**Background**

A national railway is re-equipping its depots with guided lift platforms for wheelset and bogie work. Each platform stands on four actuators, one at each corner. The present lifts share a hydraulic power pack, and its hoses leak on the workshop floor. The railway will tender for self-contained electro-hydraulic linear actuators, 400 a year, to be driven from its own control cabinets. Platform guides carry the side loads and stop the rod from turning. Props secure the platform before anyone works under it.

**Goals**

- Lift 1800 kg per actuator, vertically, through 355.6 mm (14 in) at 43 mm/s.
- Make 30 full cycles an hour.
- Hold the load when power fails.
- Never push with more than 32 kN if the platform jams.
- Report rod position within 3 mm, also straight after power-up, without a homing run.
- Cost no more than €6,000 each.

**Constraints**

- Room with the rod in, without leads: 350 x 250 mm in plan, 800 mm above the mounting pad.
- Mass with oil: 45 kg at most, for the depot's hand-operated hoist.
- Mounting pad: four M10 bolts on 80 x 170 mm.
- Platform clevis: 3/4 in (19.05 mm) pin, 31.75 mm gap. Guide play can put 100 N sideways on the pin.
- Unheated workshops, -20 to +40 °C; floors are hosed down, so IP65.
- Units are stored and carried lying down, filled with oil.
- No oil line may leave the unit.
- Cabinet: 230 V three-phase servo drive for 1 kW, which absorbs the energy of lowering; 24 V, 2 A brake output; 10 V analogue input. Sockets are one M23 for power and M12 for signals and brake.

# The design

**What 1800 kg at 43 mm/s asks for**

The load weighs 1800 x 9.81 = 17.7 kN. At 43 mm/s that is 760 W, so a 1 kW motor leaves about a quarter for losses.

The bore sets pressure and flow. A 1.5 in bore (1140 mm²) needs about 160 bar, which is hard on a simple gear pump. A 2.5 in bore (3167 mm²) needs only 57 bar, but 8.2 l/min and a larger cylinder. I take 2 in: 2027 mm², 90 bar with 3% seal friction, and 5.2 l/min.

**Fitting the power unit under 800 mm**

Cylinder and eye stand 709 mm high with the rod in. Manifold, pump, reservoir and motor add 417 mm. In line they would make 1126 mm, so the power unit stands beside the cylinder, 170.5 mm from its axis. It hangs from the cylinder cap on two M8 bolts and its lowest plugs stand about 17 mm above the level of the pad; only its foot reaches lower, to 1 mm above it.

A pump running one way would need a directional valve and would heat oil while throttling. A reversible pump on a servo motor needs neither: motor speed sets rod speed, and torque sets force.

**One rod, two unequal volumes**

The 25.4 mm rod displaces 507 mm² x 355.6 mm = 180 cm³. A rod through both ends would remove this difference, but needs another 356 mm of height. An open tank would spill when the unit lies down.

So a ring piston slides between the cylinder tube (63 mm) and an outer jacket (108 mm bore). Its area is 6044 mm², so a full stroke moves it 29.8 mm. It has 50 mm, which leaves 20 mm for cold oil and slow loss. A spring presses it with about 350 N when charged, or 0.6 bar. A dip rod through the head shows its height.

An inverse shuttle valve joins the low-pressure line to this reservoir. The line under pressure shuts its own poppet and opens the other by 2 mm.

**Holding the load and limiting a jam**

A spring brake on the motor would still let the load creep down through pump leakage. Two normally closed solenoid poppet valves, one in each cylinder line, shut the oil in instead. Their coils take 2 x 15 W at 24 V, or 1.25 A of the 2 A available.

At its 9.5 N m peak the motor could make about 280 bar. Relief cartridges therefore open at 138 bar, which is 28 kN on the piston. They sit on the cylinder's side of the locks, so they also work with the power off.

**A pump of three plates**

Two 17-tooth gears of module 1.5, 7.5 mm wide, move 2π x 1.5² x 17 x 7.5 = 1.80 cm³ a turn. At 3000 rpm and 3% slip this gives 43 mm/s. Lifting 1800 kg takes 3.0 N m with 15% pump friction, and the motor is rated at 3.2 N m.

The plates are ductile iron, ground flat, with 0.02 mm end play at the gears. The gears are case-hardened 16MnCr5. At 138 bar each gear is pushed sideways by roughly 13.8 x 28.5 x 7.5 = 2950 N, or 10 MPa on its two 12 x 12 mm bushes. The pump stands in the reservoir, so leakage between its plates stays inside. An Oldham coupling takes up misalignment to the motor.

**Keeping 138 bar in the cylinder**

The tube is S355 and carries the pressure. Its thinnest wall, under the O-ring grooves, is 2.6 mm: 13.8 x 25.4 / 2.6 = 135 MPa against 355 MPa yield. It is screwed tight into the cap. Its upper end has 0.5 mm of room in the head, because the aluminium jacket shrinks more in the cold.

Pressure on the 60 mm seat, less the rod, and in the 14 mm socket of the pipe to the rod side lifts the head with about 34 kN. Four M8 rods of grade B7, tightened to 14 kN each, clamp with 56 kN, and still with about 44 kN at -20 °C, when the aluminium has shrunk more than the rods.

At full stroke the pin is 502 mm above the rod bush. Taken as pinned at both ends, the rod buckles at π²EI/L² = 168 kN, six times the jam force. The 100 N side force puts about 600 N on the bronze bush, because bush and lower wear ring are then only 104 mm apart.

**Knowing where the rod is**

Counting motor turns costs nothing, but 3% slip is 11 mm in one stroke, and the count is lost with the power. A 360 mm potentiometer beside the cylinder reads the rod through an arm. It gives position at once on the 10 V input. A magnetic encoder on the motor shaft serves the drive.

**Blocks from plate, two shells from one profile**

Cap, head, retainer, manifold and motor mount hold about 4.6 litres of metal before boring. In steel, even with a quarter bored away, they would add 18 kg and break the mass limit. They are 6061-T6.

Castings would need five patterns and still all the drilling, so at 400 a year the blocks are milled from plate. Every gallery is a straight hole, plugged where it would open to the outside.

The price aim speaks against separate extrusion dies for jacket and reservoir shell. They share one 127 mm square profile, about 200 m a year, with stock in the bore for finishing to 108 mm. The motor housing has a profile of its own. Round pieces are turned. Only the encoder cover is moulded.

Relief and lock cartridges, stator and rotor, bearings, coupling, seals and potentiometer are bought.

**Leads, building and service**

Four leads run to the cabinet plugs: motor power, encoder, position and locks. None crosses a moving joint.

The cylinder is built upwards from the flange: cap, tube, tie rods, jacket, ring piston and spring. A seat and circlip hold the spring on the tube, so the head comes off without spring load. Piston and rod, head, gland and retainer follow. The manifold is bolted on with its valves and foot fitted, then pump, reservoir and mount are stacked on it. The motor goes on as a finished unit.

Oil is filled under vacuum. A further 300 ml through the charging valve lifts the ring piston. Reliefs, locks and shuttle unscrew from outside, the shuttle once the coil beside it is off.

**Check against the brief**

The changes asked for below, first among them an oil for the cold, are not yet in the model that follows, and they hold up its release.

- 1800 kg: to be tested. The calculation leaves 5% of rated torque and rests on estimated friction.
- Stroke: met, 355.6 mm between metal stops.
- 43 mm/s: missed in the cold, and to be tested with warm oil. It is worked out for oil at 60 °C; thick oil at -20 °C will slow the strokes, and not only the first, as the small losses hardly warm it. An oil must be chosen that is thinner in the cold but at 60 °C no thinner than the ISO VG 46 behind the 3% slip, because wider gears against more slip would eat up the 5% of torque left; its pump friction must be worked out from -20 °C upwards.
- 30 cycles an hour: to be tested. Pump and seals lose about 1.6 kJ a lift, or 26 W over 60 strokes an hour if lowering loses as much, so no cooler is fitted.
- Holding without power: to be tested for creep past valves and piston seal.
- 32 kN limit: 28 kN at the relief setting; the rise at full flow is to be tested.
- Position within 3 mm: to be tested. Reading at power-up: met.
- Room: met, 313 x 219 x 709 mm of the 350 x 250 x 800 mm allowed, over relief valves, lock coils and eye.
- Mass: met by estimate, 37 kg plus 1.4 kg of oil against 45 kg.
- Pad: met, with 11 mm holes for M10 on 80 x 170 mm.
- Clevis: met at nominal size only, with a 19.08 mm bore for the 19.05 mm pin and a 31.6 mm eye in the 31.75 mm gap. So little room needs tolerances on the eye's bore and width, which have none yet.
- 100 N side force: met; it bends the rod at the bush to 100 x 502 / 1609 = 31 MPa, besides 17,700 / 507 = 35 MPa from the load. In the thread relief below the eye, 16.8 mm across, the two together make about 95 MPa, still low for shaft steel: even normalised C45 yields only at about 300 MPa.
- -20 to +40 °C: missed at the cold end, where the strokes are too slow; the rest is to be tested.
- IP65: to be tested, above all at the position sensor and breathers. Sintered breathers can let a water jet through, so a watertight membrane vent must replace the one in the head, and a jet-proof drain the one in the motor mount, which must also let out oil that leaks past the shaft seal. The sensor must be ordered with an IP65 rating.
- Storage lying down: met; the reservoir holds no free air surface.
- No oil line leaves the unit: met; the one pipe outside the jacket runs straight from cap to head.
- Cabinet: met; the motor is for 230 V and 1 kW, the locks draw 1.25 A of 2 A, the potentiometer takes 10 V, and the plugs are one M23 and three M12.
- Price: not shown to be within €6,000; the shared profile and the milled blocks without patterns serve it, but all parts and assembly must be costed at 400 a year.

Weak spots remain. The centre of mass lies almost over the flange's edge, so on the flange alone a slight push would topple the unit. A foot of 18 mm square aluminium bar, held by two M5 screws under the manifold's outer end, lets it stand unaided on a floor. The foot ends 1 mm short of the flange's level, so that the pad's bolts cannot pry the manifold off the cap; the unit leans by 0.3° at most before the foot touches. On a pad that ends short of the foot, the unit must be slung until the bolts hold. The ring piston has no upper stop, and overfilling drives the spring solid. From there the reservoir's pressure climbs unchecked, so it needs a relief valve that opens at no more than the 1.5 bar the reservoir is laid out for. Nothing inside stops the rod from turning; the platform must.

design.py (build123d, millimetres) builds the pieces and their assembly, and ends with product, the parts list, where each made piece names the folder of its shop programs. Its other words: bodies: what moves as one, the first standing still; joins: how the copies of a body hold; joints: a tree, each at 0 in the pose drawn; holds_by: the pair that keeps a setting, or hand, or load; flexible: thin and springy; stops: copies that meet at the end of a range; couples: gears, screws, belts and cables; springs: their two ends; cables: drawn only; order: each copy with the way it comes from, and how far; show: about six seconds of the product at work; stands: false if it is held, hung or bolted down; mounted: what a wall, door or bench holds; carries: the load of its use; yearly: how many are made in a year; spec: the ratings, loads, sizes and flows of such a product; drives: what moves each axis; tools: tool points with their payload; tolerances: datums, sizes and fits that matter, by piece. Part 1 of 3:

FILE: design.py
"""Electro-hydraulic linear actuator: servo motor, gear pump, valves, reservoir and cylinder in one sealed unit."""
import math
from collections import namedtuple

from build123d import *

# The servo drive is in a cabinet of its own, which is left out: the leads end in its plugs.

# ---------------------------------------------------------------- standards
Cut = namedtuple("Cut", "kind d depth size", defaults=(0,))  # size: a tap's pitch, a chamfer's width, a sealing cone's port
Holes = namedtuple("Holes", "name side at cuts")
Groove = namedtuple("Groove", "d start width")
Port = namedtuple("Port", "thread pitch core head spot reach key full seal seal_depth angle", defaults=(0, 0, 0, 0))
SIDES = {"+X": (1, 0, 0), "-X": (-1, 0, 0), "+Y": (0, 1, 0), "-Y": (0, -1, 0), "+Z": (0, 0, 1), "-Z": (0, 0, -1)}
BELOW, ABOVE = (Align.CENTER, Align.CENTER, Align.MAX), (Align.CENTER, Align.CENTER, Align.MIN)
INCH = 25.4
POINT = math.tan(math.radians(20)) / 2  # length of a 140 degree drill point, in diameters
PITCH = {3: 0.5, 4: 0.7, 5: 0.8, 6: 1, 8: 1.25}
CLEAR = {3: 3.4, 4: 4.5, 5: 5.5, 6: 6.6, 8: 9, 10: 11}
CAP_HEAD = {3: (5.5, 2.5), 4: (7, 3), 5: (8.5, 4), 6: (10, 5), 8: (13, 6)}  # ISO 4762 head and key
SAE2 = Port(7.94, INCH / 24, 6.9, 11.1, 17, 7.5, 3.2, 10, 9.1, 1.9, 12)  # SAE J1926-1 ports: 5/16-24
SAE3 = Port(9.53, INCH / 24, 8.5, 12.7, 19, 7.5, 4, 10, 10.7, 1.9, 12)  # 3/8-24
SAE4 = Port(11.11, INCH / 20, 9.9, 14.3, 21, 9, 4.8, 11.5, 12.4, 2.4, 12)  # 7/16-20
SAE6 = Port(14.29, INCH / 18, 12.9, 17.5, 25, 10, 6.4, 12.7, 15.6, 2.5, 12)  # 9/16-18
SAE8 = Port(19.05, INCH / 16, 17.5, 22.2, 30, 11, 7.9, 14.3, 20.6, 2.5, 15)  # 3/4-16
SPOT_DEPTH, PLUG_HEAD = 1, 2.8
VENT = Port(8, PITCH[8], 6.8, 11, 12, 8, 4)  # M8 breather, sunk flush
KEY_W, KEY_L, KEY_DEPTH = 4, 12, 2.5  # DIN 6885 A
BACKED, BACKUP_T = {1.5: 3.2, 2.5: 4.7}, {1.5: 1, 2.5: 1.4}  # by O-ring cord: the groove's width with a back-up ring, and that ring's thickness
SEAL_LEAD = math.tan(math.radians(20))  # slope of an edge that a seal passes


def tapped(d, depth):
    return [Cut("drill", round(d - PITCH[d] + 0.01, 1), depth + 2 * PITCH[d]), Cut("tap", d, depth, PITCH[d])]


def reamed(d, depth):
    return [Cut("drill", round(d - 0.2, 1), depth + 1), Cut("ream", d, depth), Cut("sink", d, 0, 0.3)]


def seat(d, depth, start=0, lead=0.8):
    return [Cut("bore", d, depth), Cut("sink", d, start, lead)]


def port_mouth(size, spot):
    """Spot face, sealing cone and thread of an SAE port. A milled face needs no spot face."""
    return [Cut("flat", size.spot, spot)] * bool(spot) + [Cut("cone", size.seal, spot, size), Cut("tap", size.thread, spot + size.full, size.pitch)]


def port_cone(size):
    """Radius and depth of the corners of a port's sealing cone and its 45 degree seat."""
    waist = size.seal / 2 - size.seal_depth * math.tan(math.radians(size.angle))
    return [(size.seal / 2, 0), (waist, size.seal_depth), (size.core / 2, size.seal_depth + waist - size.core / 2)]


def port(size, d, depth, spot=SPOT_DEPTH):
    """An SAE port and the gallery behind it."""
    core = depth if d == size.core else round(spot + size.full + 2 * size.pitch, 1)
    return [Cut("drill", size.core, core), *[Cut("drill", d, depth)] * (d < size.core), *port_mouth(size, spot)]


def cavity(spot, d, depth):
    """A size 08 two-way cartridge cavity, and the gallery from its nose."""
    return [Cut("drill", SAE8.core, spot + 19.5), Cut("drill", 12.5, spot + 32), Cut("drill", d, depth), Cut("ream", 12.7, spot + 31),
            Cut("sink", 12.7, spot + 19.7, 1.4), *port_mouth(SAE8._replace(spot=26), spot)]


def corners(x, y, z, centre=0):
    return [(centre + sx * x, sy * y, z) for sx, sy in ((1, 1), (-1, 1), (-1, -1), (1, -1))]


# ---------------------------------------------------------------- main sizes
SQUARE, EDGE_R = 127, 4
HALF = SQUARE / 2
BASE_T, BASE_L, BASE_R = 19, 8 * INCH, 6
CAP_H, JACKET_L, HEAD_H, RETAINER_T, BOSS_H, BOSS_D = 49, 408, 49, 19, 34, 66
MANIFOLD_H, SHELL_L, MOUNT_H = 94, 88, 50
PUMP_X, JOINT_X = -170.5, -95  # centre of the power unit; the face between manifold and cap
Z_JACKET = BASE_T + CAP_H
Z_HEAD = Z_JACKET + JACKET_L
Z_RETAINER = Z_HEAD + HEAD_H
Z_TOP = Z_RETAINER + RETAINER_T
Z_SHELL = BASE_T + MANIFOLD_H
Z_MOUNT = Z_SHELL + SHELL_L
Z_MOTOR = Z_MOUNT + MOUNT_H
TIE, TIE_D, TIE_L, Z_TIE, TIE_NUT_T = 47, 8, 560, 1, 6.8
SHELL_SCREW = 54

# One extrusion, with stock in its bore, gives the cylinder jacket and the reservoir shell.
FLUTES = [(25, 0), (24, 5), (16.5, 5), (13, 1)]  # distance from the middle, depth
SHELL_BORE, EXTRUDED_BORE, SHELL_RING, SHELL_WALL = 108, 107.1, 120, 4.5
SPIGOT_D, SPIGOT_H, SPIGOT_LEAD = SHELL_BORE - 0.08, 3, 0.5
JACKET_SPIGOT, JACKET_LEAD = 5, 2
CAP_TOP = CAP_H + JACKET_SPIGOT
FACE_RING, FACE_GROOVE_W, FACE_GROOVE_DEPTH = (112, 2.5), 3.5, 1.9
PORT_RING, PORT_SEAT = (13, 2), Cut("flat", 17, 1.55)

# Cylinder: 2 in bore, 1 in rod, 14 in stroke. The tube is screwed down tight on the floor of the cap, so pressure cannot shift it.
# Its upper end has room in the head, because the aluminium jacket shrinks more in the cold.
ROD_D = INCH
BORE, STROKE, TUBE_D, TUBE_PITCH, TUBE_SEAT = 2 * INCH, 14 * INCH, 63, 1.5, 60  # M63 x 1.5
CAP_SOCKET, SOCKET, COLD_GAP, SEAL_FIT = 18, 12, 0.5, 0.05
Z_FLOOR, Z_TRANSFER, Z_TUBE_END = Z_JACKET - CAP_SOCKET, Z_JACKET - SOCKET, Z_HEAD + SOCKET - COLD_GAP
TUBE_L, TRANSFER_L = Z_TUBE_END - Z_FLOOR, Z_TUBE_END - Z_TRANSFER
TUBE_NOSE, TUBE_NECK, TUBE_RAMP, TUBE_LEAD, SEAT_LAND = 12, 42, 4, 1.5, 8.5
NOSE_R, TUBE_CORE = (TUBE_SEAT - SEAL_FIT) / 2, 61.4
TUBE_OUT = [(NOSE_R - 0.5, 0), (NOSE_R, TUBE_LEAD), (NOSE_R, TUBE_NOSE), (TUBE_D / 2 - 1, TUBE_NOSE), (TUBE_D / 2, TUBE_NOSE + 1),
            (TUBE_D / 2, TUBE_L - TUBE_NECK - TUBE_RAMP), (NOSE_R, TUBE_L - TUBE_NECK), (NOSE_R, TUBE_L - TUBE_LEAD), (NOSE_R - 0.5, TUBE_L)]
TUBE_IN = [(BORE / 2 + 0.5, 0), (BORE / 2, 0.5), (BORE / 2, TUBE_L - TUBE_LEAD), (BORE / 2 + TUBE_LEAD, TUBE_L)]
TUBE_GROOVES = [Groove(56, z, BACKED[2.5]) for z in (3, TUBE_L - 3 - BACKED[2.5])]
TUBE_RELIEF, TUBE_CLIP = Groove(60.7, 24, 2.5), Groove(57, 414, 2.15)  # the second for a DIN 471 circlip
CAP_FLOOR = CAP_H - CAP_SOCKET
CAP_RELIEF = Groove(TUBE_D + 0.4, CAP_FLOOR + SEAT_LAND + 2, 2.5)
CAP_SEAT = [(TUBE_SEAT / 2, CAP_FLOOR), (TUBE_SEAT / 2, CAP_FLOOR + SEAT_LAND), (TUBE_CORE / 2, CAP_RELIEF.start),
            (TUBE_CORE / 2, CAP_TOP - 1.1), (TUBE_CORE / 2 + 1.1, CAP_TOP)]
LINE_Y, LINE_Z, TANK_Z = 22.5, 21, 28  # line A at +y, line B at -y, the reservoir line between them
TRANSFER_X, TRANSFER_D = -73, 0.625 * INCH
TRANSFER_SEAT, TRANSFER_BORE = 14, 8
TRANSFER_OUT = [0, (TRANSFER_SEAT - SEAL_FIT, SOCKET + 0.5), (TRANSFER_D, TRANSFER_L - SOCKET - 0.5), (TRANSFER_SEAT - SEAL_FIT, TRANSFER_L)]
TRANSFER_GROOVES = [Groove(11.6, z, BACKED[1.5]) for z in (4, TRANSFER_L - 4 - BACKED[1.5])]
LUG_X, LUG_Y, LUG_FILLET = -84.5, 34, 8.5

GLAND_L, GLAND_SEAT, GLAND_FLANGE, FLANGE_T = 75, 50, 74, 6
BUSH_D, BUSH_L, SEAL_D, SEAL_H = 35, 38, 1.25 * INCH, 0.25 * INCH
PISTON_HUB, GLAND_THROAT, GLAND_EDGE = 44, ROD_D + 0.25, 0.2  # the hub lands on a gland nose of its own size
Z_GLAND = Z_TOP + BOSS_H - GLAND_L
GLAND_OUT = [0, (PISTON_HUB, 9), (GLAND_SEAT - SEAL_FIT, Z_RETAINER - Z_GLAND), (GLAND_FLANGE, Z_RETAINER - Z_GLAND + FLANGE_T), (BOSS_D, GLAND_L)]
GLAND_IN = [0, (BUSH_D, BUSH_L), (SEAL_D, BUSH_L + SEAL_H + 0.65), (GLAND_THROAT, GLAND_L - 5), (29.4, GLAND_L)]
GLAND_GROOVE, WIPER_GROOVE = Groove(46, 13, BACKED[2.5]), Groove(31.8, 68, 5)
BUSH_OUT, BUSH_IN = [0, (BUSH_D + 0.07, BUSH_L)], [0, (ROD_D + 0.1, BUSH_L)]

PISTON_L = Z_GLAND - Z_FLOOR - STROKE
ROD_PILOT, ROD_SEAT, ROD_LEAD = 20, ROD_D + 0.05, 1.2
PISTON_OUT = [0, (BORE - 0.5, 70), (PISTON_HUB, PISTON_L)]
WEAR_GROOVES, PISTON_GROOVE = [Groove(47.8, z, 13) for z in (6, 51)], Groove(41.8, 32, 6.5)
ROD_THREAD, ROD_PITCH, ROD_CORE = 19.05, INCH / 16, 17.5  # NFPA rod end, 3/4-16 UNF
ROD_TAIL, ROD_NOSE, ROD_FLATS, FLATS_L = 28, 38, 22.2, 10
Z_ROD, Z_SHOULDER = Z_FLOOR + PISTON_L - ROD_PILOT - ROD_TAIL, 619
ROD_L = Z_SHOULDER + ROD_NOSE - Z_ROD
ROD_OUT = [0, (ROD_THREAD, ROD_TAIL), (ROD_D, ROD_L - ROD_NOSE), (ROD_THREAD, ROD_L)]
ROD_RELIEFS = [Groove(16.8, z, 3) for z in (ROD_TAIL - 3, ROD_L - ROD_NOSE)]
PISTON_THREAD = ROD_PILOT + ROD_TAIL + 3
PISTON_DRILL = PISTON_THREAD + 4
JAM_NUT_AF, JAM_NUT_T = 28.6, 10.7
EYE_W, EYE_L, EYE_CHAMFER, EYE_EDGE, EYE_PIN_Z, EYE_TURN = 1.5 * INCH, 79, 10, 1, 58, 10
EYE_PIN, EYE_T = 19.08, 31.6  # for the 3/4 in NFPA pivot pin, and the 1.25 in gap of its clevis
Z_EYE = Z_SHOULDER + JAM_NUT_T

# Volume compensator: a ring piston between cylinder tube and jacket, on two guide bands and two PTFE glide rings
RING_H, RING_SEAT, RING_TRAVEL, SPRING_PILOT = 44, 28, 50, 82
GLIDE_OUT_T, GLIDE_IN_T, BAND_T = 1.5, 1, 1.5
RING_OUT, RING_IN = [0, (SHELL_BORE - 0.8, RING_SEAT), (SPRING_PILOT, RING_H)], [0, (TUBE_D + 0.6, RING_H)]
RING_GROOVE_OUT, RING_GROOVE_IN = Groove(98.8, 14, 4.2), Groove(69.4, 15, 3.2)
BAND_GROOVES = [Groove(TUBE_D + 2 * BAND_T + 0.06, z, 5.8) for z in (4, 35)]
Z_RING = Z_JACKET + JACKET_SPIGOT + RING_TRAVEL
RING_STROKE = round(STROKE * ROD_D ** 2 / (SHELL_BORE ** 2 - TUBE_D ** 2), 1)
# Its spring gives 195 N drained and 350 N charged. A seat and a circlip cage it on the tube, so the head comes off unloaded
SPRING_D, SPRING_WIRE, SPRING_COILS, SPRING_FREE = 96, 6.5, 8, 418
SPRING_SEAT_T = 6
SPRING_SEAT_OUT, SPRING_SEAT_IN = [-SPRING_SEAT_T, (SPRING_PILOT, 0), (SPRING_D, SPRING_SEAT_T)], [-SPRING_SEAT_T, (TUBE_SEAT + 0.2, SPRING_SEAT_T)]
Z_SPRING_SEAT = Z_FLOOR + TUBE_CLIP.start - SPRING_SEAT_T
SPRING_L = Z_SPRING_SEAT - Z_RING - RING_SEAT
LEVEL = (43.5, 25.5)  # a 3 mm dip rod goes down here, past the spring, and shows how high the ring piston stands

# Position sensor
SENSOR_W, SENSOR_ROD, HOLDER_W, HOLDER_WEB, HOLDER_RIB = 18, 6, 31.5, 2, 8
SENSOR_X = LUG_X - SENSOR_W / 2
HOLDER_L, HOLDER_T = Z_RETAINER - Z_SHELL, SENSOR_W + HOLDER_WEB
POCKET_FROM, POCKET_TO, POCKET_W, POCKET_R = 5, HOLDER_L - 8, SENSOR_W + 0.2, 3.5
SENSOR_BOSS, SENSOR_SCREW_Z, HOLDER_PIN_X = 4, 16, -100.5
SENSOR_L, NOTCH_W = POCKET_TO - POCKET_FROM - 0.5, SENSOR_ROD + 1
HOLDER_SCREW_Y, Z_HOLDER_SCREW = 12.5, 494
WINDOW_Z, WINDOW_L, WINDOW_W, WINDOW_DEPTH = 401, 26, 2.6, 3
Z_ARM, ARM_T, ARM_HUB, ARM_W, ARM_FILLET = 590, 10, 39, 10, 12
Z_SLIDER = Z_SHELL + POCKET_FROM + 8

# Gear pump. The gears are ground to 0.02 of end play and 0.025 at the tips
MODULE, TEETH, BACKLASH, PRESSURE_ANGLE = 1.5, 17, 0.08, 20
GEAR_X, GEAR_D = MODULE * TEETH / 2, MODULE * (TEETH + 2)
PUMP_D, PLATE_T, CHAMBER_T, CHAMBER_D = 2.75 * INCH, 15, 7.5, GEAR_D + 0.05
GEAR_W, JOURNAL, JOURNAL_L = CHAMBER_T - 0.02, 11.97, PLATE_T - 0.5
PUMP_BUSH, PUMP_BUSH_L, BUSH_SET_BACK, SHOULDER_R = 14, 12, 0.6, 0.5
BUSH_OVERSIZE = 0.04  # a wrapped bush is sold oversize for an H7 seat
PORT_Y, PORT_D = 18.5, 9
TRAP_Y, TRAP_W, TRAP_DEPTH = 2.2, 7, 1  # grooves that let trapped oil out of the mesh
PUMP_SCREWS, PUMP_PINS = (17, 21), [(26, 14), (-26, -14)]
Z_PUMP = Z_SHELL + SPIGOT_H
Z_GEARS = Z_PUMP + PLATE_T + (CHAMBER_T - GEAR_W) / 2
Z_PUMP_COVER = Z_PUMP + PLATE_T + CHAMBER_T
HUB_D, HUB_L, HUB_BORE, HUB_GAP, DISC_T, TENON_W, TENON_H = 38, 15, 12, 10, 9.4, 10, 4
CLAMP_X, CLAMP_SEAT, CLAMP_SLIT, COUPLING_ROOM = 11.5, 4, 1, 42
Z_HUB = Z_MOUNT + 8
Z_DISC = Z_HUB + HUB_L
DRIVE_TOP = round(Z_DISC - Z_GEARS)
DRIVE_OUT = [-JOURNAL_L, (JOURNAL, 0), (GEAR_D, GEAR_W), (JOURNAL, DRIVE_TOP)]
IDLER_OUT = [-JOURNAL_L, (JOURNAL, 0), (GEAR_D, GEAR_W), (JOURNAL, GEAR_W + JOURNAL_L)]
DRIVE_KEY_Z = DRIVE_TOP - HUB_L / 2 - 0.5

# Servo motor, from its mounting face. NEMA 34 face: pilot 2.875 in, four holes on a 69.6 mm square.
MOTOR_X = PUMP_X - GEAR_X
FRAME, FRAME_FLAT, FRAME_R, MOTOR_PILOT, PILOT_H = 86, 54, 7, 2.875 * INCH, 3
MOTOR_SCREW = 69.6 / 2
FRONT_T, HOUSING_L, SHIELD_T = 8, 120, 12
MOTOR_FLUTE, MOTOR_FLUTE_R, MOTOR_FLUTE_DEPTH = 19.5, 4, 1.5
HOUSING_SCREWS = [(37.5, 21.5), (-21.5, 37.5), (-37.5, -21.5), (21.5, -37.5)]
STATOR_D, STATOR_BORE, STACK_Z, STACK_L, END_TURNS = 76, 44, 28, 70, 8
REGISTER_H, HOUSING_BORE, ROTOR_BORE = 4, 74, 22
FRONT_BEARING, REAR_BEARING = (17, 40, 12), (12, 32, 10)  # 6203 and 6201
FRONT_HUB, REAR_HUB = (48, 9), (39, 14)  # diameter and height
FRONT_BEARING_Z, REAR_BEARING_Z, WAVE_T = 4, 118, 1.5
PILOT_D, REGISTER_D = MOTOR_PILOT - 0.05, STATOR_D - 0.05
SHIELD_Z = FRONT_T + HOUSING_L
CLIP_GROOVE = Groove(33.7, REAR_BEARING_Z - SHIELD_Z - 1.3, 1.3)  # DIN 472
COVER_Z = SHIELD_Z + SHIELD_T
# The housing is shrunk onto the stator, bare metal on metal: 0.1 tight cold, and still 0.03 at 100 C
CORE_D = STATOR_D - 0.04
STATOR_SEAT = CORE_D - 0.1
HOUSING_IN = [0, (STATOR_D, REGISTER_H + 1), (HOUSING_BORE, STACK_Z - FRONT_T), (STATOR_SEAT, STACK_Z + STACK_L - FRONT_T), (STATOR_D, HOUSING_L)]
SHAFT_END, SHAFT_TOP = Z_DISC + HUB_GAP - Z_MOTOR, COVER_Z + 6
SHAFT_OUT = [SHAFT_END, (JOURNAL, SHAFT_END + HUB_L), (FRONT_BEARING[0] + 0.01, FRONT_BEARING_Z + FRONT_BEARING[2]), (24, STACK_Z),
             (ROTOR_BORE - 0.04, STACK_Z + STACK_L + 1), (17, REAR_BEARING_Z), (REAR_BEARING[0] + 0.01, REAR_BEARING_Z + REAR_BEARING[2]), (10, SHAFT_TOP)]
SHAFT_KEY_Z = SHAFT_END + HUB_L / 2 + 0.5
MAGNET_D, MAGNET_T, MAGNET_SEAT = 6, 3, Cut("flat", 6.1, 2)
LEAD_Z, POWER_X, SIGNAL_X, LEAD_HOLE, LEAD_SLOT, LEAD_SLOT_L = 114.5, 13, -10, (-4, 24.5), 7.5, 15
COVER_W, COVER_FLAT, COVER_H, COVER_WALL, COVER_FOOT, SCALLOP = 66, 39, 44, 2.5, 3, 7
COVER_SCREW, COVER_DRAFT = 23.5, 1
GASKET_T, GASKET_SQUEEZE = 1, 0.15
BOARD_L, BOARD_W, BOARD_CORNER, BOARD_T, BOARD_SCREW, BOARD_SOCKET_Y, STANDOFF = 50, 40, 13, 1.6, 20.5, -14, 10

# Manifold, from the middle of the power unit's underside
REAR = JOINT_X - PUMP_X
CROSS_Z, SHUTTLE_Z, DRAIN_Z, GAUGE_Y = 39.5, 62, 76, 45
BOLT_Y, BOLT_Z, BOLT_GRIP = 47, 18.5, 74
SIDE_BORE_X, SIDE_BORE_Z, SIDE_BORE_D = 28, 40, 1.25 * INCH
RELIEF_X, RETURN_X, TANK_X, INLET_X, VENT_W, VENT_DEPTH = 16.5 - HALF, 53, 38, -42, 7, 2
# A foot between the relief outlets keeps the loose unit from toppling. It ends 1 short of the flange's level, so the pad's bolts cannot load it
FOOT_X, FOOT_L, FOOT_W, FOOT_T, FOOT_SINK = -42, 40, 18, BASE_T - 1, 8
FOOT_SCREWS = (FOOT_X - 12, FOOT_X + 12)

# Load locks: a normally closed solenoid poppet valve in each cylinder line, with the pump at its side port and the cylinder at its nose.
# Without power they shut the oil in, while the pump can still feed through them. The reliefs lie on the cylinder's side:
# relief A opens into pump line B, and relief B into the reservoir, because the piston raises line A's pressure on the rod side
LOCKS = {"lock A": (21, CROSS_Z), "lock B": (RETURN_X, SHUTTLE_Z)}
LOCK_A_X = LOCKS["lock A"][0]
LOCK_SPOT, LOCK_HEAD, LOCK_TUBE, LOCK_PITCH, LOCK_NUT_T = 2, 11, 12.7, INCH / 20, 6
LOCK_SEAT_Z, LOCK_PORT, LOCK_BORE, LOCK_POPPET_L, LOCK_LIFT = -19, 6.4, 8, 30, 5
COIL_D, COIL_L, COIL_BOX = 36, 38, (14, 28, 18)

# Inverse shuttle: the line under pressure shuts its own poppet and opens the other line to the reservoir. A vent joins the room behind the poppet to line B.
# It is a steel cartridge, built and lapped on the bench; its two seats are the ends of one hardened and ground bore
SEAT_Y, SEAT_D, SHUTTLE_AF, SHUTTLE_HEAD, CAGE_D, WAIST_D = 12, 7, 0.875 * INCH, 6, 14, 12
SHUTTLE_LANDS = (14, 16)
SHUTTLE_WAISTS = [Groove(WAIST_D, -HALF - 3.5, 6), Groove(CAGE_D, SEAT_Y - HALF, HALF - SEAT_Y - SAE8.reach)]
SHUTTLE_OUT = [-HALF - SEAT_Y, *[(d - SEAL_FIT, waist.start + waist.width) for d, waist in zip(SHUTTLE_LANDS, SHUTTLE_WAISTS)], (SAE8.thread, 0)]
SHUTTLE_GROOVES, SHUTTLE_NECK = [Groove(11.6, -HALF - 9.5, BACKED[1.5]), Groove(13.6, 5.5 - HALF, BACKED[1.5])], Groove(16.7, -3, 3)
CAGE_DEPTH = SHUTTLE_HEAD + HALF - SEAT_Y - (SAE4.core - SEAT_D) * POINT
SHUTTLE_CAVITY = [Cut("drill", SAE8.core, 50), Cut("sink", SHUTTLE_LANDS[1], 50.05, 0.6), Cut("drill", 15.5, HALF - 1), Cut("ream", SHUTTLE_LANDS[1], HALF - 2),
                  Cut("ball", 0.625 * INCH, HALF), Cut("drill", 13.5, HALF + 20), Cut("ream", SHUTTLE_LANDS[0], HALF + SEAT_Y + 1), *port_mouth(SAE8, 0)]
SHUTTLE_TRAVEL, STEM_D, POPPET_D, POPPET_L, STEM_HEAD = 2, 4.8, 8.4, 32, 9
LAND_D, LAND_L, LAND_Z, SLOT_W, SLOT_DEPTH, STEM_THREAD = SAE4.core - 0.2, 3, 14, 1.6, 2.5, 6
CONE_Y, CONE_L, LAND_RISE = SEAT_Y - (SEAT_D - STEM_D) / 2, (POPPET_D - STEM_D) / 2, (LAND_D - POPPET_D) / 2
STEM_L = round(2 * CONE_Y + SHUTTLE_TRAVEL, 2)
CONE = [(STEM_D / 2, 0), (POPPET_D / 2, CONE_L)]
POPPET = [*CONE, (POPPET_D / 2, LAND_Z - LAND_RISE), (LAND_D / 2, LAND_Z), (LAND_D / 2, POPPET_L)]
POPPET_WAIST = Groove(POPPET_D, LAND_Z + LAND_L, POPPET_L - LAND_Z - 2 * LAND_L)
STEM = [(1.1, -STEM_L - STEM_THREAD), (1.5, -STEM_L - STEM_THREAD + 0.4), (1.5, -STEM_L), (STEM_D / 2, -STEM_L), *CONE, (POPPET_D / 2, STEM_HEAD)]
STEM_RELIEF, POPPET_THREAD = Groove(2.3, -STEM_L - 1.6, 1.6), tapped(3, STEM_THREAD + 1)

# ---------------------------------------------------------------- holes
BASE_PINS, JOINT_PINS = [(50, 0), (-50, 0)], [(36, 38), (-36, 38)]
BASE_HOLES = [
    Holes("mounting holes", "+Z", corners(40, 85, BASE_T), [Cut("drill", CLEAR[10], BASE_T + 1)]),
    Holes("tie rod threads", "+Z", corners(TIE, TIE, BASE_T), tapped(TIE_D, BASE_T + 3)),
    Holes("dowel holes", "+Z", [(x, y, BASE_T) for x, y in BASE_PINS], reamed(5.98, 8)),
]
CHARGE_Z = 36.5
CAP_HOLES = [
    Holes("piston stop", "+Z", [(0, 0, CAP_TOP)], [Cut("pocket", 52, CAP_TOP - CAP_FLOOR), Cut("pocket", 42, CAP_TOP - CAP_FLOOR + 6)]),
    Holes("line A riser", "+Z", [(-8, LINE_Y - 4.5, CAP_TOP)], [Cut("flat", 10, CAP_TOP - LINE_Z + 2)]),
    Holes("compensator riser", "+Z", [(-44, 0, CAP_TOP)], [Cut("drill", 8.5, CAP_TOP - TANK_Z)]),
    Holes("fill and charging risers", "+Z", [(26, -35, CAP_TOP), (0, 44, CAP_TOP)], [Cut("drill", 5, CAP_TOP - CHARGE_Z)]),
    Holes("transfer socket", "+Z", [(TRANSFER_X, -LINE_Y, CAP_H)], [*seat(TRANSFER_SEAT, SOCKET, lead=0.5), Cut("drill", 8.5, CAP_H - LINE_Z)]),
    Holes("tie rod holes", "+Z", corners(TIE, TIE, CAP_H), [Cut("drill", CLEAR[TIE_D], CAP_H + 1)]),
    Holes("base dowel holes", "-Z", [(x, y, 0) for x, y in BASE_PINS], reamed(6.03, 9)),
    Holes("line A", "-X", [(JOINT_X, LINE_Y, LINE_Z)], [PORT_SEAT, Cut("drill", 12, 93)]),
    Holes("line B", "-X", [(JOINT_X, -LINE_Y, LINE_Z)], [PORT_SEAT, Cut("drill", 9.5, TRANSFER_X - JOINT_X + 5)]),
    Holes("reservoir line", "-X", [(JOINT_X, 0, TANK_Z)], [PORT_SEAT, Cut("drill", 9.5, 56)]),
    Holes("manifold bolt threads", "-X", [(JOINT_X, y, BOLT_Z) for y in (BOLT_Y, -BOLT_Y)], tapped(8, 19)),
    Holes("manifold dowel holes", "-X", [(JOINT_X, y, z) for y, z in JOINT_PINS], reamed(5.98, 8)),
    Holes("compensator fill port", "-Y", [(26, -HALF, CHARGE_Z)], port(SAE3, SAE3.core, 32)),
    Holes("charging valve port", "+Y", [(0, HALF, CHARGE_Z)], port(SAE4, SAE4.core, 23)),
]
HEAD_LINE_Z, HEAD_LINE_SPOT, BLEED_Y, BREATHER_Z = 29, 16, -12, 14
VENT_SEAT = [Cut("flat", VENT.spot, PLUG_HEAD), Cut("tap", VENT.thread, 13, VENT.pitch)]
HEAD_HOLES = [
    Holes("tube seat and gland bore", "-Z", [(0, 0, -JACKET_SPIGOT)], [*seat(TUBE_SEAT, SOCKET + JACKET_SPIGOT, lead=1.2), Cut("bore", GLAND_SEAT, HEAD_H + JACKET_SPIGOT + 0.5)]),
    Holes("gland lead-in", "+Z", [(0, 0, HEAD_H)], [Cut("sink", GLAND_SEAT, 0, 1)]),
    Holes("transfer socket", "-Z", [(TRANSFER_X, -LINE_Y, 0)], [*seat(TRANSFER_SEAT, SOCKET, lead=0.5), Cut("drill", 8.5, HEAD_LINE_Z)]),
    Holes("tie rod holes", "-Z", corners(TIE, TIE, 0), [Cut("drill", CLEAR[TIE_D], HEAD_H + 1)]),
    Holes("spring room vent", "-Z", [(48.5, 0, -JACKET_SPIGOT)], [Cut("drill", 4, BREATHER_Z + JACKET_SPIGOT)]),
    Holes("dip rod hole", "-Z", [(*LEVEL, -JACKET_SPIGOT)], [Cut("drill", 4, 24)]),
    Holes("dip rod hole", "+Z", [(*LEVEL, HEAD_H)], [Cut("drill", 5, 32)]),
    Holes("breather thread", "+X", [(HALF, 0, BREATHER_Z)], [Cut("drill", VENT.core, 18), *VENT_SEAT]),
    Holes("line B across", "+Y", [(TRANSFER_X, LUG_Y, HEAD_LINE_Z)], port(SAE4._replace(spot=HEAD_LINE_SPOT), SAE4.core, LUG_Y + LINE_Y + 5)),
    Holes("line B inward", "-X", [(LUG_X, 0, HEAD_LINE_Z)], [Cut("drill", 8, 62), Cut("ream", 8.5, 5.5)]),
    Holes("holder threads", "-X", [(LUG_X, y, Z_HOLDER_SCREW - Z_HEAD) for y in (HOLDER_SCREW_Y, -HOLDER_SCREW_Y)], tapped(3, 6.5)),
    Holes("bleed thread", "+Z", [(TRANSFER_X, BLEED_Y, HEAD_H)], [Cut("drill", 3.3, HEAD_H - HEAD_LINE_Z), Cut("tap", 4, 9.5, PITCH[4])]),
    Holes("rod side test port", "-Y", [(0, -HALF, 18.5)], port(SAE6, 8, 42)),
]
RETAINER_HOLES = [
    Holes("gland recess", "-Z", [(0, 0, 0)], [Cut("pocket", GLAND_FLANGE + 0.5, FLANGE_T), Cut("pocket", BOSS_D + 0.3, RETAINER_T + 0.5),
                                             Cut("sink", GLAND_FLANGE + 0.5, 0, 0.5)]),
    Holes("tie rod holes", "-Z", corners(TIE, TIE, 0), [Cut("drill", CLEAR[TIE_D], RETAINER_T + 1)]),
    Holes("level screw thread", "-Z", [(*LEVEL, 0)], tapped(4, RETAINER_T + 1.5)),
]
DECK = MANIFOLD_H + SPIGOT_H
MANIFOLD_HOLES = [
    Holes("relief cavities", "-X", [(-HALF, y, LINE_Z) for y in (LINE_Y, -LINE_Y)], cavity(SPOT_DEPTH, 9.5, 70)),
    Holes("relief A outlet gallery", "-X", [(-HALF, PORT_Y, SHUTTLE_Z)], port(SAE4, 9.5, 72)),
    Holes("relief B outlet gallery", "-X", [(-HALF, -PORT_Y, SHUTTLE_Z)], port(SAE4, 9.5, HALF + INLET_X + 2.5)),
    Holes("gauge gallery and feed to lock A", "-X", [(-HALF, GAUGE_Y, CROSS_Z)], port(SAE4, SAE4.core, HALF + LOCK_A_X - 7.15)),
    Holes("reservoir gallery", "-X", [(-HALF, 0, DRAIN_Z)], port(SAE3, SAE3.core, HALF + 2.8)),
    Holes("bolt counterbores", "-X", [(-HALF, y, BOLT_Z) for y in (BOLT_Y, -BOLT_Y)], [Cut("flat", 14.5, HALF + REAR - BOLT_GRIP)]),
    Holes("bolt holes", "+X", [(REAR, y, BOLT_Z) for y in (BOLT_Y, -BOLT_Y)], [Cut("drill", 9.5, BOLT_GRIP + 0.2)]),
    Holes("lines A and B", "+X", [(REAR, y, LINE_Z) for y in (LINE_Y, -LINE_Y)], [Cut("drill", 9.5, 72)]),
    Holes("reservoir line", "+X", [(REAR, 0, TANK_Z)], [Cut("drill", 9.5, REAR - TANK_X + 5)]),
    Holes("feed to lock B", "+X", [(REAR, GAUGE_Y + 1, SHUTTLE_Z)], port(SAE4, 9, 70, 0)),
    Holes("cap dowel holes", "+X", [(REAR, y, z) for y, z in JOINT_PINS], reamed(6.03, 9)),
    Holes("shuttle access", "-Y", [(0, -HALF, SHUTTLE_Z)], port(SAE4, SAE4.core, HALF - PORT_Y)),
    Holes("line A across", "-Y", [(0, -HALF, CROSS_Z)], port(SAE4, SAE4.core, HALF + 0.5)),
    Holes("side socket", "-Y", [(SIDE_BORE_X, -HALF, SIDE_BORE_Z)], seat(SIDE_BORE_D, 22, lead=0.5)),
    Holes("shuttle cavity", "+Y", [(0, HALF, SHUTTLE_Z)], SHUTTLE_CAVITY),
    Holes("line A across", "+Y", [(0, HALF, CROSS_Z)], port(SAE4, SAE4.core, HALF + 0.5, 0)),
    Holes("lock A cavity", "+Y", [(LOCK_A_X, HALF, CROSS_Z)], cavity(LOCK_SPOT, SAE4.core, HALF - LINE_Y + 5)),
    Holes("lock B cavity", "+Y", [(RETURN_X, HALF, SHUTTLE_Z)], cavity(LOCK_SPOT, 12, HALF + LINE_Y + 5)),
    Holes("line A drop", "-Z", [(LOCK_A_X, LINE_Y, 0)], port(SAE3, SAE3.core, CROSS_Z)),
    Holes("line B drop", "-Z", [(RETURN_X, -LINE_Y, 0)], port(SAE3, SAE3.core, SHUTTLE_Z)),
    Holes("relief outlets", "-Z", [(RELIEF_X, y, 0) for y in (PORT_Y, -PORT_Y)], port(SAE2, SAE2.core, SHUTTLE_Z - 2)),
    Holes("foot threads", "-Z", [(x, 0, 0) for x in FOOT_SCREWS], tapped(5, 12)),
    Holes("pump port A", "+Z", [(0, -PORT_Y, DECK)], [PORT_SEAT, Cut("drill", PORT_D, DECK - CROSS_Z)]),
    Holes("pump port B", "+Z", [(0, PORT_Y, DECK)], [PORT_SEAT, Cut("drill", PORT_D, DECK - SHUTTLE_Z - 0.5)]),
    Holes("shuttle drain", "+Z", [(0, 0, DECK)], [Cut("drill", 5, DECK - SHUTTLE_Z)]),
    Holes("reservoir inlet", "+Z", [(INLET_X, 0, DECK)], [Cut("drill", 8, DECK - DRAIN_Z)]),
    Holes("relief B return", "+Z", [(INLET_X, -PORT_Y, DECK)], [Cut("drill", 8, DECK - SHUTTLE_Z)]),
    Holes("compensator drop", "+Z", [(TANK_X, 0, DECK)], [Cut("drill", PORT_D, DECK - TANK_Z)]),
    Holes("pump threads", "+Z", corners(*PUMP_SCREWS, DECK), tapped(6, 14)),
    Holes("pump dowel holes", "+Z", [(x, y, DECK) for x, y in PUMP_PINS], reamed(3.98, 8)),
    Holes("holder dowel hole", "+Z", [(HOLDER_PIN_X - PUMP_X, 0, MANIFOLD_H)], reamed(3.98, 5)),
    Holes("reservoir threads", "+Z", corners(SHELL_SCREW, SHELL_SCREW, MANIFOLD_H), tapped(6, 14)),
]
FOOT_HOLES = [Holes("screw holes", "-Z", [(x - FOOT_X, 0, 0) for x in FOOT_SCREWS], [Cut("flat", 10, FOOT_SINK), Cut("drill", CLEAR[5], FOOT_T + 1)])]
FILL_Z, SHELL_SCREW_SINK, SHAFT_SEAL = 16, 10, (12, 22, 7)
MOUNT_HOLES = [
    Holes("motor pilot and coupling room", "+Z", [(-GEAR_X, 0, MOUNT_H)],
          [*seat(MOTOR_PILOT, PILOT_H + 1, lead=0.5), Cut("pocket", COUPLING_ROOM, Z_MOTOR - Z_HUB + 1)]),
    Holes("motor threads", "+Z", corners(MOTOR_SCREW, MOTOR_SCREW, MOUNT_H, -GEAR_X), tapped(5, 13.5)),
    Holes("screw counterbores", "+Z", corners(SHELL_SCREW, SHELL_SCREW, MOUNT_H), [Cut("flat", 11, SHELL_SCREW_SINK)]),
    Holes("screw holes", "-Z", corners(SHELL_SCREW, SHELL_SCREW, 0), [Cut("drill", CLEAR[6], MOUNT_H - SHELL_SCREW_SINK + 1)]),
    Holes("shaft seal seat", "-Z", [(-GEAR_X, 0, -SPIGOT_H)], [*seat(*SHAFT_SEAL[1:]), Cut("drill", 14, 12)]),
    Holes("fill drop", "-Z", [(-44, 0, -SPIGOT_H)], [Cut("drill", 6.6, FILL_Z + SPIGOT_H)]),
    Holes("fill port", "-X", [(-HALF, 0, FILL_Z)], port(SAE8, 9.5, 23.5)),
    Holes("weep and key hole", "+Y", [(CLAMP_X - GEAR_X, HALF, Z_HUB + HUB_L / 2 - Z_MOUNT)], [Cut("drill", VENT.core, 50), *VENT_SEAT]),
]
EYE_HOLES = [
    Holes("rod thread", "-Z", [(0, 0, 0)], [Cut("drill", ROD_CORE, 35), Cut("sink", ROD_THREAD, 0, 0.5), Cut("tap", ROD_THREAD, 31, ROD_PITCH)]),
    Holes("pin bore", "-Y", [(0, -EYE_T / 2, EYE_PIN_Z)], [Cut("drill", 18.5, EYE_T + 2), Cut("ream", EYE_PIN, EYE_T + 1), Cut("sink", EYE_PIN, 0, 1.5)]),
    Holes("pin bore chamfer", "+Y", [(0, EYE_T / 2, EYE_PIN_Z)], [Cut("sink", EYE_PIN, 0, 1.5)]),
]
ARM_HOLES = [
    Holes("rod bore", "+Z", [(0, 0, ARM_T)], seat(ROD_SEAT, ARM_T + 0.5, lead=0.4)),
    Holes("slider hole", "+Z", [(SENSOR_X, 0, ARM_T)], [Cut("drill", CLEAR[4], ARM_T + 1)]),
    Holes("set screw thread", "+X", [(ARM_HUB / 2, 0, ARM_T / 2)], tapped(5, 10)),
]
PISTON_HOLES = [Holes("set screw thread", "+X", [(PISTON_HUB / 2, 0, PISTON_L - ROD_PILOT / 2)], tapped(5, 13))]
SHUTTLE_PORT = Holes("cage and plug", "+Z", [(0, 0, SHUTTLE_HEAD)], port(SAE4, SAE4.core, CAGE_DEPTH, 0))
SHUTTLE_HOLES = [
    Holes("poppet vent", "+X", [(CAGE_D / 2, 0, -SAE8.reach - 4)], [Cut("drill", 2, CAGE_D + 1)]),
    Holes("line B cross hole", "+X", [(CAGE_D / 2, 0, PORT_Y - HALF)], [Cut("drill", 5, CAGE_D + 1)]),
    Holes("drain cross hole", "+X", [(WAIST_D / 2, 0, -HALF - 0.5)], [Cut("drill", 4, WAIST_D + 1)]),
]
HOLDER_FRONT = SENSOR_W / 2 - HOLDER_T
HOLDER_HOLES = [
    Holes("screw holes", "-X", [(HOLDER_FRONT, y, Z_HOLDER_SCREW - Z_SHELL) for y in (HOLDER_SCREW_Y, -HOLDER_SCREW_Y)], [Cut("drill", CLEAR[3], HOLDER_T + 1)]),
    Holes("sensor screw hole", "-X", [(HOLDER_FRONT, 0, SENSOR_SCREW_Z)], [Cut("drill", CLEAR[3], HOLDER_WEB + 1)]),
    Holes("dowel hole", "-Z", [(HOLDER_PIN_X - SENSOR_X, 0, 0)], [Cut("drill", 4.3, POCKET_FROM - 1.5)]),
]
PLATE_HOLES = [
    Holes("bush seats", "+Z", [(x, 0, PLATE_T) for x in (GEAR_X, -GEAR_X)], [Cut("drill", 13.5, PLATE_T + 1.5), Cut("ream", PUMP_BUSH, PLATE_T + 0.5), Cut("sink", PUMP_BUSH, 0, 0.3)]),
    Holes("screw holes", "+Z", corners(*PUMP_SCREWS, PLATE_T), [Cut("drill", CLEAR[6], PLATE_T + 1)]),
    Holes("dowel holes", "+Z", [(x, y, PLATE_T) for x, y in PUMP_PINS], reamed(4.02, PLATE_T + 0.5)),
]
PORT_PLATE_HOLES = [*PLATE_HOLES, Holes("ports", "+Z", [(0, y, PLATE_T) for y in (PORT_Y, -PORT_Y)], [Cut("drill", PORT_D, PLATE_T + 1)])]
CHAMBER_HOLES = [
    Holes("gear chambers", "+Z", [(x, 0, CHAMBER_T) for x in (GEAR_X, -GEAR_X)], [Cut("bore", CHAMBER_D, CHAMBER_T + 0.5)]),
    Holes("screw holes", "+Z", corners(*PUMP_SCREWS, CHAMBER_T), [Cut("drill", CLEAR[6], CHAMBER_T + 1)]),
    Holes("dowel holes", "+Z", [(x, y, CHAMBER_T) for x, y in PUMP_PINS], reamed(4.02, CHAMBER_T + 0.5)),
]
FRONT_TOP, FLANGE_SINK = FRONT_T + FRONT_HUB[1], 5
FRONT_HOLES = [
    Holes("bearing seat", "+Z", [(0, 0, FRONT_TOP)], [*seat(FRONT_BEARING[1], FRONT_TOP - FRONT_BEARING_Z + WAVE_T, lead=0.5),
                                                     Cut("drill", 18, FRONT_TOP + PILOT_H + 0.5)]),
    Holes("mounting holes", "+Z", corners(MOTOR_SCREW, MOTOR_SCREW, FRONT_T), [Cut("drill", CLEAR[5], FRONT_T + 1)]),
    Holes("housing screw holes", "-Z", [(x, y, 0) for x, y in HOUSING_SCREWS], [Cut("flat", 8.5, FLANGE_SINK), Cut("drill", CLEAR[4], FRONT_T + 1)]),
    Holes("coupling recess", "-Z", [(0, 0, -PILOT_H)], [Cut("pocket", COUPLING_ROOM, 2.5)]),
]
# The earth lug lies in a bare pocket of the housing, so that all cores are connected before rotor and shield go in
EARTH, EARTH_TURN, EARTH_POCKET, EARTH_Z = (35.8, -21), 35, 8.6, HOUSING_L - 10
WASHER_T, LUG_T, LUG_L, PROTECTOR = {4: 0.5, 5: 0.6}, 0.8, 12, (-26, 12)
EARTH_WAY = (-math.sin(math.radians(EARTH_TURN)), math.cos(math.radians(EARTH_TURN)))
LUG_END = tuple(at + LUG_L * way for at, way in zip(EARTH, EARTH_WAY))
HOUSING_HOLES = [
    Holes("earth thread", "+Z", [(*EARTH, EARTH_Z)], tapped(4, 8)),
    Holes("flange screw threads", "-Z", [(x, y, 0) for x, y in HOUSING_SCREWS], [Cut("tap", 4, 10.5, PITCH[4])]),
    Holes("shield screw threads", "+Z", [(x, y, HOUSING_L) for x, y in HOUSING_SCREWS], [Cut("tap", 4, 10.5, PITCH[4])]),
    Holes("power gland thread", "+Y", [(POWER_X, FRAME / 2, LEAD_Z - FRONT_T)], [Cut("flat", 14.5, 19), Cut("tap", 16, 16, 1.5)]),
    Holes("signal gland thread", "+Y", [(SIGNAL_X, FRAME / 2, LEAD_Z - FRONT_T)], [Cut("flat", 10.5, 17), Cut("tap", 12, 14, 1.5)]),
]
REAR_SEAT = REAR_BEARING_Z + REAR_BEARING[2] - SHIELD_Z + REAR_HUB[1]
SHIELD_HOLES = [
    Holes("bearing seat", "-Z", [(0, 0, -REAR_HUB[1])], [*seat(REAR_BEARING[1], REAR_SEAT, lead=0.5), Cut("pocket", 27, REAR_SEAT + 1),
                                                        Cut("drill", 13, REAR_HUB[1] + SHIELD_T + 0.5)]),
    Holes("housing screw holes", "-Z", [(x, y, 0) for x, y in HOUSING_SCREWS], [Cut("drill", CLEAR[4], SHIELD_T + 1)]),
    Holes("cover and standoff threads", "+Z", [*corners(COVER_SCREW, COVER_SCREW, SHIELD_T), (BOARD_SCREW, 0, SHIELD_T), (-BOARD_SCREW, 0, SHIELD_T)], tapped(3, 7)),
]


# ---------------------------------------------------------------- shared features
def on(side, at):
    """A place on a face, with z pointing out of the metal."""
    return Location(Plane(at, z_dir=SIDES[side]))


def hole_shape(cuts):
    """All that the tools of one hole take out, below z = 0."""
    with BuildPart(mode=Mode.PRIVATE) as shape:
        with BuildSketch(Plane.XZ.rotated((0, 0, 30))):
            for cut in cuts:
                r = cut.d / 2
                if cut.kind == "sink":
                    side = [(r, -cut.depth - cut.size), (r + cut.size, -cut.depth)]
                    Polygon((0, side[0][1]), *side, (0, -cut.depth), align=None)
                elif cut.kind == "cone":
                    side = [(radius, -cut.depth - depth) for radius, depth in port_cone(cut.size)[::-1]]
                    Polygon((0, side[0][1]), *side, (0, -cut.depth), align=None)
                elif cut.kind == "ball":
                    with BuildLine():
                        rim = Polyline((r, -cut.depth), (r, 0), (0, 0), (0, -cut.depth - r))
                        RadiusArc(rim @ 0, rim @ 1, r)
                    make_face()
                else:
                    Polygon((0, -cut.depth - cut.d * POINT * (cut.kind == "drill")), (r, -cut.depth), (r, 0), (0, 0), align=None)
        revolve()
    return shape.part


def cut_holes(table):
    for holes in table:
        shape = hole_shape(holes.cuts)
        with Locations(*[on(holes.side, at) for at in holes.at]):
            add(shape, mode=Mode.SUBTRACT)


def stepped(steps, lead=0.5, inside=False):
    """Radius and height of each corner of a turned outline: a start, then (diameter, end) for each step. Exposed corners are chamfered."""
    start, rows, way = steps[0], steps[1:], -1 if inside else 1
    points = []
    for k, (d, end) in enumerate(rows):
        first, last = (min(lead, way * (d - rows[j][0]) / 2) if 0 <= j < len(rows) else lead for j in (k - 1, k + 1))
        points += [(d / 2 - way * first, start), (d / 2, start + first)] if first > 0 else [(d / 2, start)]
        points += [(d / 2, end - last), (d / 2 - way * last, end)] if last > 0 else [(d / 2, end)]
        start = end
    return [p for p, q in zip(points, [None, *points]) if q is None or math.dist(p, q) > 1e-6]


def turned(outside, inside=None, grooves=(), inner_grooves=()):
    """Half the section of a turned piece, with its grooves."""
    inside = inside or [(0, outside[0][1]), (0, outside[-1][1])]
    with BuildSketch(Plane.XZ, mode=Mode.PRIVATE) as section:
        Polygon(*outside, *inside[::-1], align=None)
        for table, edge in ((grooves, Align.MIN), (inner_grooves, Align.MAX)):
            for groove in table:
                with Locations((groove.d / 2, groove.start)):
                    Rectangle(groove.d, groove.width, align=(edge, Align.MIN), mode=Mode.SUBTRACT)
    return section.sketch


def add_spigot(side, z, d, height):
    with Locations(on(side, (0, 0, z))):
        Cylinder(d / 2, height - SPIGOT_LEAD, align=ABOVE)
        with Locations((0, 0, height)):
            Cone(d / 2, d / 2 - SPIGOT_LEAD, SPIGOT_LEAD, align=BELOW)


def add_shell_seat(side, z, height=SPIGOT_H):
    """The spigot that centres the extrusion, and the O-ring groove under its end."""
    with BuildSketch(Plane(on(side, (0, 0, z))), mode=Mode.PRIVATE) as groove:
        Circle((sum(FACE_RING) + FACE_GROOVE_W) / 2)
        Circle((sum(FACE_RING) - FACE_GROOVE_W) / 2, mode=Mode.SUBTRACT)
    extrude(groove.sketch, -FACE_GROOVE_DEPTH, mode=Mode.SUBTRACT)
    add_spigot(side, z, SPIGOT_D, height)


def cut_keyseat(z):
    with BuildSketch(Plane.XZ.offset(KEY_DEPTH - HUB_BORE / 2), mode=Mode.PRIVATE) as slot:
        with Locations((0, z)):
            SlotOverall(KEY_L, KEY_W, rotation=90)
    extrude(slot.sketch, -KEY_W, mode=Mode.SUBTRACT)


def block_outline(front=-HALF, back=HALF):
    with BuildSketch(mode=Mode.PRIVATE) as outline:
        with Locations(((front + back) / 2, 0)):
            RectangleRounded(back - front, SQUARE, EDGE_R)
    return outline.sketch


def head_outline():
    with BuildSketch(mode=Mode.PRIVATE) as outline:
        RectangleRounded(SQUARE, SQUARE, EDGE_R)
        RectangleRounded(-LUG_X, 2 * LUG_Y, EDGE_R, align=(Align.MAX, Align.CENTER))
        fillet([v for v in outline.vertices() if math.dist((v.X, abs(v.Y)), (-HALF, LUG_Y)) < 0.1], LUG_FILLET)
    return outline.sketch


def arm_outline():
    with BuildSketch(mode=Mode.PRIVATE) as outline:
        Circle(ARM_HUB / 2)
        with Locations((SENSOR_X / 2, 0)):
            SlotCenterToCenter(-SENSOR_X, ARM_W)
        fillet(outline.vertices().filter_by_position(Axis.X, -ARM_HUB / 2, -1), ARM_FILLET)
    return outline.sketch


def eye_outline():
    with BuildSketch(Plane.XZ, mode=Mode.PRIVATE) as outline:
        Rectangle(EYE_W, EYE_L, align=(Align.CENTER, Align.MIN))
        chamfer(outline.vertices().group_by(Axis.Y)[-1], EYE_CHAMFER)
    return outline.sketch


def shell_section(bore=SHELL_BORE):
    with BuildSketch(mode=Mode.PRIVATE) as voids:  # the tie rods and reservoir screws pass through these
        Rectangle(SQUARE - 2 * SHELL_WALL, SQUARE - 2 * SHELL_WALL)
        Circle(SHELL_RING / 2, mode=Mode.SUBTRACT)
        Rectangle(2 * (FLUTES[0][0] + SHELL_WALL), SQUARE, mode=Mode.SUBTRACT)
        Rectangle(SQUARE, 2 * FLUTES[0][0], mode=Mode.SUBTRACT)
        fillet(voids.vertices(), 2)
    with BuildSketch(mode=Mode.PRIVATE) as section:
        RectangleRounded(SQUARE, SQUARE, EDGE_R)
        with PolarLocations(HALF, 2, 90):
            Polygon(*[(-depth, y) for y, depth in FLUTES], *[(-depth, -y) for y, depth in FLUTES[::-1]], align=None, mode=Mode.SUBTRACT)
        fillet(section.vertices().filter_by_position(Axis.X, -HALF / 2, HALF / 2), 1)
        Circle(bore / 2, mode=Mode.SUBTRACT)
        add(voids.sketch, mode=Mode.SUBTRACT)
    return section.sketch


def flange_outline():
    with BuildSketch(mode=Mode.PRIVATE) as outline:
        RectangleRounded(FRAME, FRAME, FRAME_R)
    return outline.sketch


def motor_outline():
    """A square frame whose corners are relieved for the mounting screws."""
    with BuildSketch(mode=Mode.PRIVATE) as outline:
        Rectangle(FRAME, FRAME_FLAT)
        Rectangle(FRAME_FLAT, FRAME)
        Circle(FRAME / 2 - 0.5)
        fillet([v for v in outline.vertices() if math.hypot(v.X, v.Y) < FRAME / 2], 4.5)
        fillet([v for v in outline.vertices() if max(abs(v.X), abs(v.Y)) > FRAME / 2 - 0.1], 2)
    return outline.sketch


def housing_section():
    with BuildSketch(mode=Mode.PRIVATE) as section:
        add(motor_outline())
        with Locations(*[Rot(0, 0, a) * Pos(FRAME / 2 + MOTOR_FLUTE_R - MOTOR_FLUTE_DEPTH, y) for a in (0, 180, 270) for y in (MOTOR_FLUTE, -MOTOR_FLUTE)]):
            Circle(MOTOR_FLUTE_R, mode=Mode.SUBTRACT)
        Circle(HOUSING_BORE / 2, mode=Mode.SUBTRACT)
        with Locations(*HOUSING_SCREWS):
            Circle((4 - PITCH[4]) / 2, mode=Mode.SUBTRACT)
    return section.sketch


def cover_outline():
    with BuildSketch(mode=Mode.PRIVATE) as outline:
        Rectangle(COVER_W, COVER_W)
        chamfer(outline.vertices(), (COVER_W - COVER_FLAT) / 2)
        fillet(outline.vertices(), 5)
    return outline.sketch


def cover_scallops(width):
    with BuildSketch(mode=Mode.PRIVATE) as scallops:
        with PolarLocations(math.hypot(COVER_SCREW, COVER_SCREW) + SCALLOP / 2, 4, 45):
            SlotCenterToCenter(SCALLOP, width)
    return scallops.sketch


def gasket_window():
    with BuildSketch(mode=Mode.PRIVATE) as window:
        add(cover_outline())
        offset(amount=-COVER_WALL)
        add(cover_scallops(SCALLOP + 2 * COVER_WALL), mode=Mode.SUBTRACT)
        fillet([v for v in window.vertices() if abs(abs(v.X) - abs(v.Y)) < SCALLOP + COVER_WALL], 1.2)
    return window.sketch


def cover_core():
    """The hollow of the encoder cover"""
    with BuildPart(mode=Mode.PRIVATE) as core:
        with BuildSketch():
            add(cover_outline())
            offset(amount=-COVER_WALL)
        extrude(amount=COVER_H - COVER_WALL, taper=COVER_DRAFT)
        extrude(cover_scallops(SCALLOP + 2 * COVER_WALL), COVER_H, taper=-COVER_DRAFT, mode=Mode.SUBTRACT)
        fillet(core.edges(Select.NEW).filter_by(lambda edge: edge.length > COVER_H / 2), 1.1)
        fillet(core.edges().group_by(Axis.Z)[-1], 0.9)
    return core.part


def gear_outline():
    pitch_r, tip_r, root_r = GEAR_X, GEAR_D / 2, GEAR_X - 1.25 * MODULE
    base_r = pitch_r * math.cos(math.radians(PRESSURE_ANGLE))

    def involute(r):
        angle = math.acos(min(base_r / r, 1))
        return math.tan(angle) - angle

    def polar(r, angle):
        return r * math.cos(angle), r * math.sin(angle)

    half = (math.pi * MODULE / 2 - BACKLASH) / (2 * pitch_r) + involute(pitch_r)
    radii = [base_r + (tip_r - base_r) * (k / 5) ** 1.5 for k in range(6)]
    step = 2 * math.pi / TEETH
    with BuildSketch(mode=Mode.PRIVATE) as outline:
        with BuildLine():
            for a in (k * step for k in range(TEETH)):
                rising, falling = ([polar(r, a + way * (half - involute(r))) for r in radii] for way in (-1, 1))
                Line(polar(root_r, a - half), rising[0])
                Spline(*rising)
                ThreePointArc(rising[-1], polar(tip_r, a), falling[-1])
                Spline(*falling[::-1])
                Line(falling[0], polar(root_r, a + half))
                ThreePointArc(polar(root_r, a + half), polar(root_r, a + step / 2), polar(root_r, a + step - half))
        make_face()
    return outline.sketch


# ---------------------------------------------------------------- cylinder
def make_base_flange():
    with BuildPart() as part:
        with BuildSketch():
            RectangleRounded(SQUARE, BASE_L, BASE_R)
        extrude(amount=BASE_T)
        cut_holes(BASE_HOLES)
    return part.part

def make_cylinder_cap():
    with BuildPart() as part:
        extrude(block_outline(front=JOINT_X), CAP_H)
        add_shell_seat("+Z", CAP_H, JACKET_SPIGOT)
        revolve(turned(CAP_SEAT), mode=Mode.SUBTRACT)
        with Locations((0, 0, CAP_RELIEF.start)):
            Cylinder(CAP_RELIEF.d / 2, CAP_RELIEF.width, align=ABOVE, mode=Mode.SUBTRACT)
            Cylinder(TUBE_D / 2, CAP_TOP - CAP_RELIEF.start, align=ABOVE, mode=Mode.SUBTRACT)
        cut_holes(CAP_HOLES)
    return part.part


def make_cylinder_head():
    with BuildPart() as part:
        extrude(head_outline(), HEAD_H)
        add_shell_seat("-Z", 0, JACKET_SPIGOT)
        with Locations(on("+Y", (TRANSFER_X, LUG_Y, HEAD_LINE_Z))):  # the spot face runs out through the fillet
            Cylinder(HEAD_LINE_SPOT / 2, LUG_FILLET, align=ABOVE, mode=Mode.SUBTRACT)
        cut_holes(HEAD_HOLES)
    return part.part


def make_gland_retainer():
    with BuildPart() as part:
        extrude(block_outline(), RETAINER_T)
        cut_holes(RETAINER_HOLES)
    return part.part


def make_cylinder_jacket():
    with BuildPart() as part:
        extrude(shell_section(), JACKET_L)
        with Locations(on("-Z", (0, 0, 0)), on("+Z", (0, 0, JACKET_L))):
            Cone(SHELL_BORE / 2, SHELL_BORE / 2 + JACKET_LEAD * SEAL_LEAD, JACKET_LEAD, align=BELOW, mode=Mode.SUBTRACT)
    return part.part


def make_cylinder_tube():
    with BuildPart() as part:
        revolve(turned(TUBE_OUT, TUBE_IN, [*TUBE_GROOVES, TUBE_RELIEF, TUBE_CLIP]))
    return part.part


def make_transfer_tube():
    with BuildPart() as part:
        revolve(turned(stepped(TRANSFER_OUT), stepped([0, (TRANSFER_BORE, TRANSFER_L)], 0, True), TRANSFER_GROOVES))
    return part.part


def make_gland():
    with BuildPart() as part:
        revolve(turned(stepped(GLAND_OUT), stepped(GLAND_IN, GLAND_EDGE, True), [GLAND_GROOVE], [WIPER_GROOVE]))
    return part.part


def make_rod_bush():
    with BuildPart() as part:
        revolve(turned(stepped(BUSH_OUT), stepped(BUSH_IN, inside=True)))
    return part.part


def make_piston():
    with BuildPart() as part:
        revolve(turned(stepped(PISTON_OUT), grooves=[*WEAR_GROOVES, PISTON_GROOVE]))
        rod_socket = [*seat(ROD_SEAT, ROD_PILOT, lead=0.5), Cut("drill", ROD_CORE, PISTON_DRILL), Cut("tap", ROD_THREAD, PISTON_THREAD, ROD_PITCH)]
        cut_holes([Holes("rod socket", "+Z", [(0, 0, PISTON_L)], rod_socket), *PISTON_HOLES])
    return part.part


def make_piston_rod():
    with BuildPart() as part:
        revolve(turned(stepped(ROD_OUT, ROD_LEAD), grooves=ROD_RELIEFS))
        with Locations((0, 0, ROD_L - ROD_NOSE - FLATS_L)), PolarLocations(ROD_FLATS / 2, 2, 90):
            Box(ROD_D, ROD_D, FLATS_L, align=(Align.MIN, Align.CENTER, Align.MIN), mode=Mode.SUBTRACT)
    return part.part


def make_rod_eye():
    with BuildPart() as part:
        extrude(eye_outline(), EYE_T / 2, both=True)
        chamfer(part.edges().filter_by(Plane.XZ), EYE_EDGE)
        cut_holes(EYE_HOLES)
    return part.part


def make_compensator_piston():
    with BuildPart() as part:
        revolve(turned(stepped(RING_OUT), stepped(RING_IN, inside=True), [RING_GROOVE_OUT], [RING_GROOVE_IN, *BAND_GROOVES]))
    return part.part


def make_spring_seat():
    with BuildPart() as part:
        revolve(turned(stepped(SPRING_SEAT_OUT), stepped(SPRING_SEAT_IN, 0.3, True)))
    return part.part


def make_compensator_spring():
    """The room that the coil fills as fitted"""
    return make_ring(SPRING_D - 2 * SPRING_WIRE, SPRING_D, SPRING_L)


def make_sensor_arm():
    with BuildPart() as part:
        extrude(arm_outline(), ARM_T)
        cut_holes(ARM_HOLES)
    return part.part
